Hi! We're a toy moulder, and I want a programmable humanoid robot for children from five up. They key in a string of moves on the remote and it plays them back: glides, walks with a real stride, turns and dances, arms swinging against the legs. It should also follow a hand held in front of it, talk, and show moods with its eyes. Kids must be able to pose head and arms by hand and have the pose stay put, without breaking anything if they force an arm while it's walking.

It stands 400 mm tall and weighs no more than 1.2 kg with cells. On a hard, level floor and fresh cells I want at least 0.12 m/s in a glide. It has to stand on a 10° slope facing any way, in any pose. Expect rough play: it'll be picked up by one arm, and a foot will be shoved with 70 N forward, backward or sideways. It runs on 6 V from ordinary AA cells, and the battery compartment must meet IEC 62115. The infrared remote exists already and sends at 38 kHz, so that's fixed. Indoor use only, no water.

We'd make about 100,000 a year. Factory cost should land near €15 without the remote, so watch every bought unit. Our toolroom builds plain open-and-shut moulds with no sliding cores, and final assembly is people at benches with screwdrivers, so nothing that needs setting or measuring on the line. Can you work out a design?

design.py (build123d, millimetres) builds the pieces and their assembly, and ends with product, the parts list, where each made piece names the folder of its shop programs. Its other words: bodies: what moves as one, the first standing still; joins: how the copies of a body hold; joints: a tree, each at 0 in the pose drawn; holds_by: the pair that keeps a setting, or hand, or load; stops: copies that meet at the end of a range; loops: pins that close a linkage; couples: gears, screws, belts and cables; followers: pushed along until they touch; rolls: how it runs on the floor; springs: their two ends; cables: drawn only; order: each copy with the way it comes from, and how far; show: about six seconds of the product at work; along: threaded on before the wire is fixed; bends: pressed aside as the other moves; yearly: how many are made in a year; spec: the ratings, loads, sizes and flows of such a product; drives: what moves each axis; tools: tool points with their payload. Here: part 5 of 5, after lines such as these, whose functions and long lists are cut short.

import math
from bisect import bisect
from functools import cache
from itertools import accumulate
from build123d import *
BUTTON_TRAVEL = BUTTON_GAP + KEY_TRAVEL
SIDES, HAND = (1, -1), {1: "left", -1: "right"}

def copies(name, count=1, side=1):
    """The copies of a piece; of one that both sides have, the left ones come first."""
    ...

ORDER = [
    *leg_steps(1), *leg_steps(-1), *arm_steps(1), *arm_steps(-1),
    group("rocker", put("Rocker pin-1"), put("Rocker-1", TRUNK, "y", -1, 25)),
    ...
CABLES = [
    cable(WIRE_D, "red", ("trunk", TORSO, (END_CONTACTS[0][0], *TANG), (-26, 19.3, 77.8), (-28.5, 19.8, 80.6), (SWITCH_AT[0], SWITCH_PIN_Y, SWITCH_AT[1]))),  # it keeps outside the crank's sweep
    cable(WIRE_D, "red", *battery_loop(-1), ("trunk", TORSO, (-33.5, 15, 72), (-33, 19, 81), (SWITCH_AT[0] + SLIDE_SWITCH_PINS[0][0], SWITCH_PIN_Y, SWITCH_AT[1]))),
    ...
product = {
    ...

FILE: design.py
    "rolls": {"along": [0, -1, 0], "wheels": [[f"{HAND[s]} {name}", copy] for s in SIDES for name, piece in (("wheels", "Tyre"), ("toe roller", "Roller")) for copy in copies(piece, 2, s)[:1]]},
    # 6 V, 2 A: four AA cells, through the main switch, the main board's 2 A resettable fuse and its guard against a reversed pack; this switch stops everything.
    #   Each foot motor, stalled 1 A at a full 6 V and 0.8 A on the cells: one bridge of the DRV8847, held to 1 A by its shunt, which the controller reads to stop a stall;
    #   then a resettable fuse of its own (holds 0.35 A, trips at 0.7 A), and two 26 AWG wires through waist, hip, the plug in the thigh and knee.
    # 3.3 V, 0.25 A: a low-dropout regulator (2 uA idle) behind a diode and 470 uF, for controller and sound memory.
    #   Infrared emitters, receiver and key: the controller's ports, by a six-wire harness whose supply is switched off in sleep.
    # 3.3 V, 1 A, off in sleep: a second low-dropout regulator.
    #   Speaker: the amplifier, by two wires through the neck and a plug in the head. Eyes: the controller's SPI, by a five-wire harness through the neck.
    # There are no brakes, encoders or fans.
    "cables": CABLES,
    "order": ORDER,
    "show": [
        {"light": True, "move": {"button": BUTTON_TRAVEL}, "seconds": 0.4},
        {"move": {"button": 0, "roll": 40, "left hip": 22}, "seconds": 1}, {"move": {"roll": 90, "left hip": -10}, "seconds": 1}, {"move": {"roll": 140, "left hip": 22}, "seconds": 1},
        {"move": {"roll": 200, "left hip": 6, "neck": 25, "right shoulder": 120, "right lift": 25, "left elbow": -45, "left wrist": 90}, "seconds": 1.4},
        {"move": {"roll": 0, "left hip": 0, "neck": -20, "left shoulder": 60, "left lift": 25, "right elbow": -50, "right wrist": 90}, "seconds": 1.4},
    ],
    "spec": {"grams": 945, "size": [None, None, 400], "volts": 6},
}
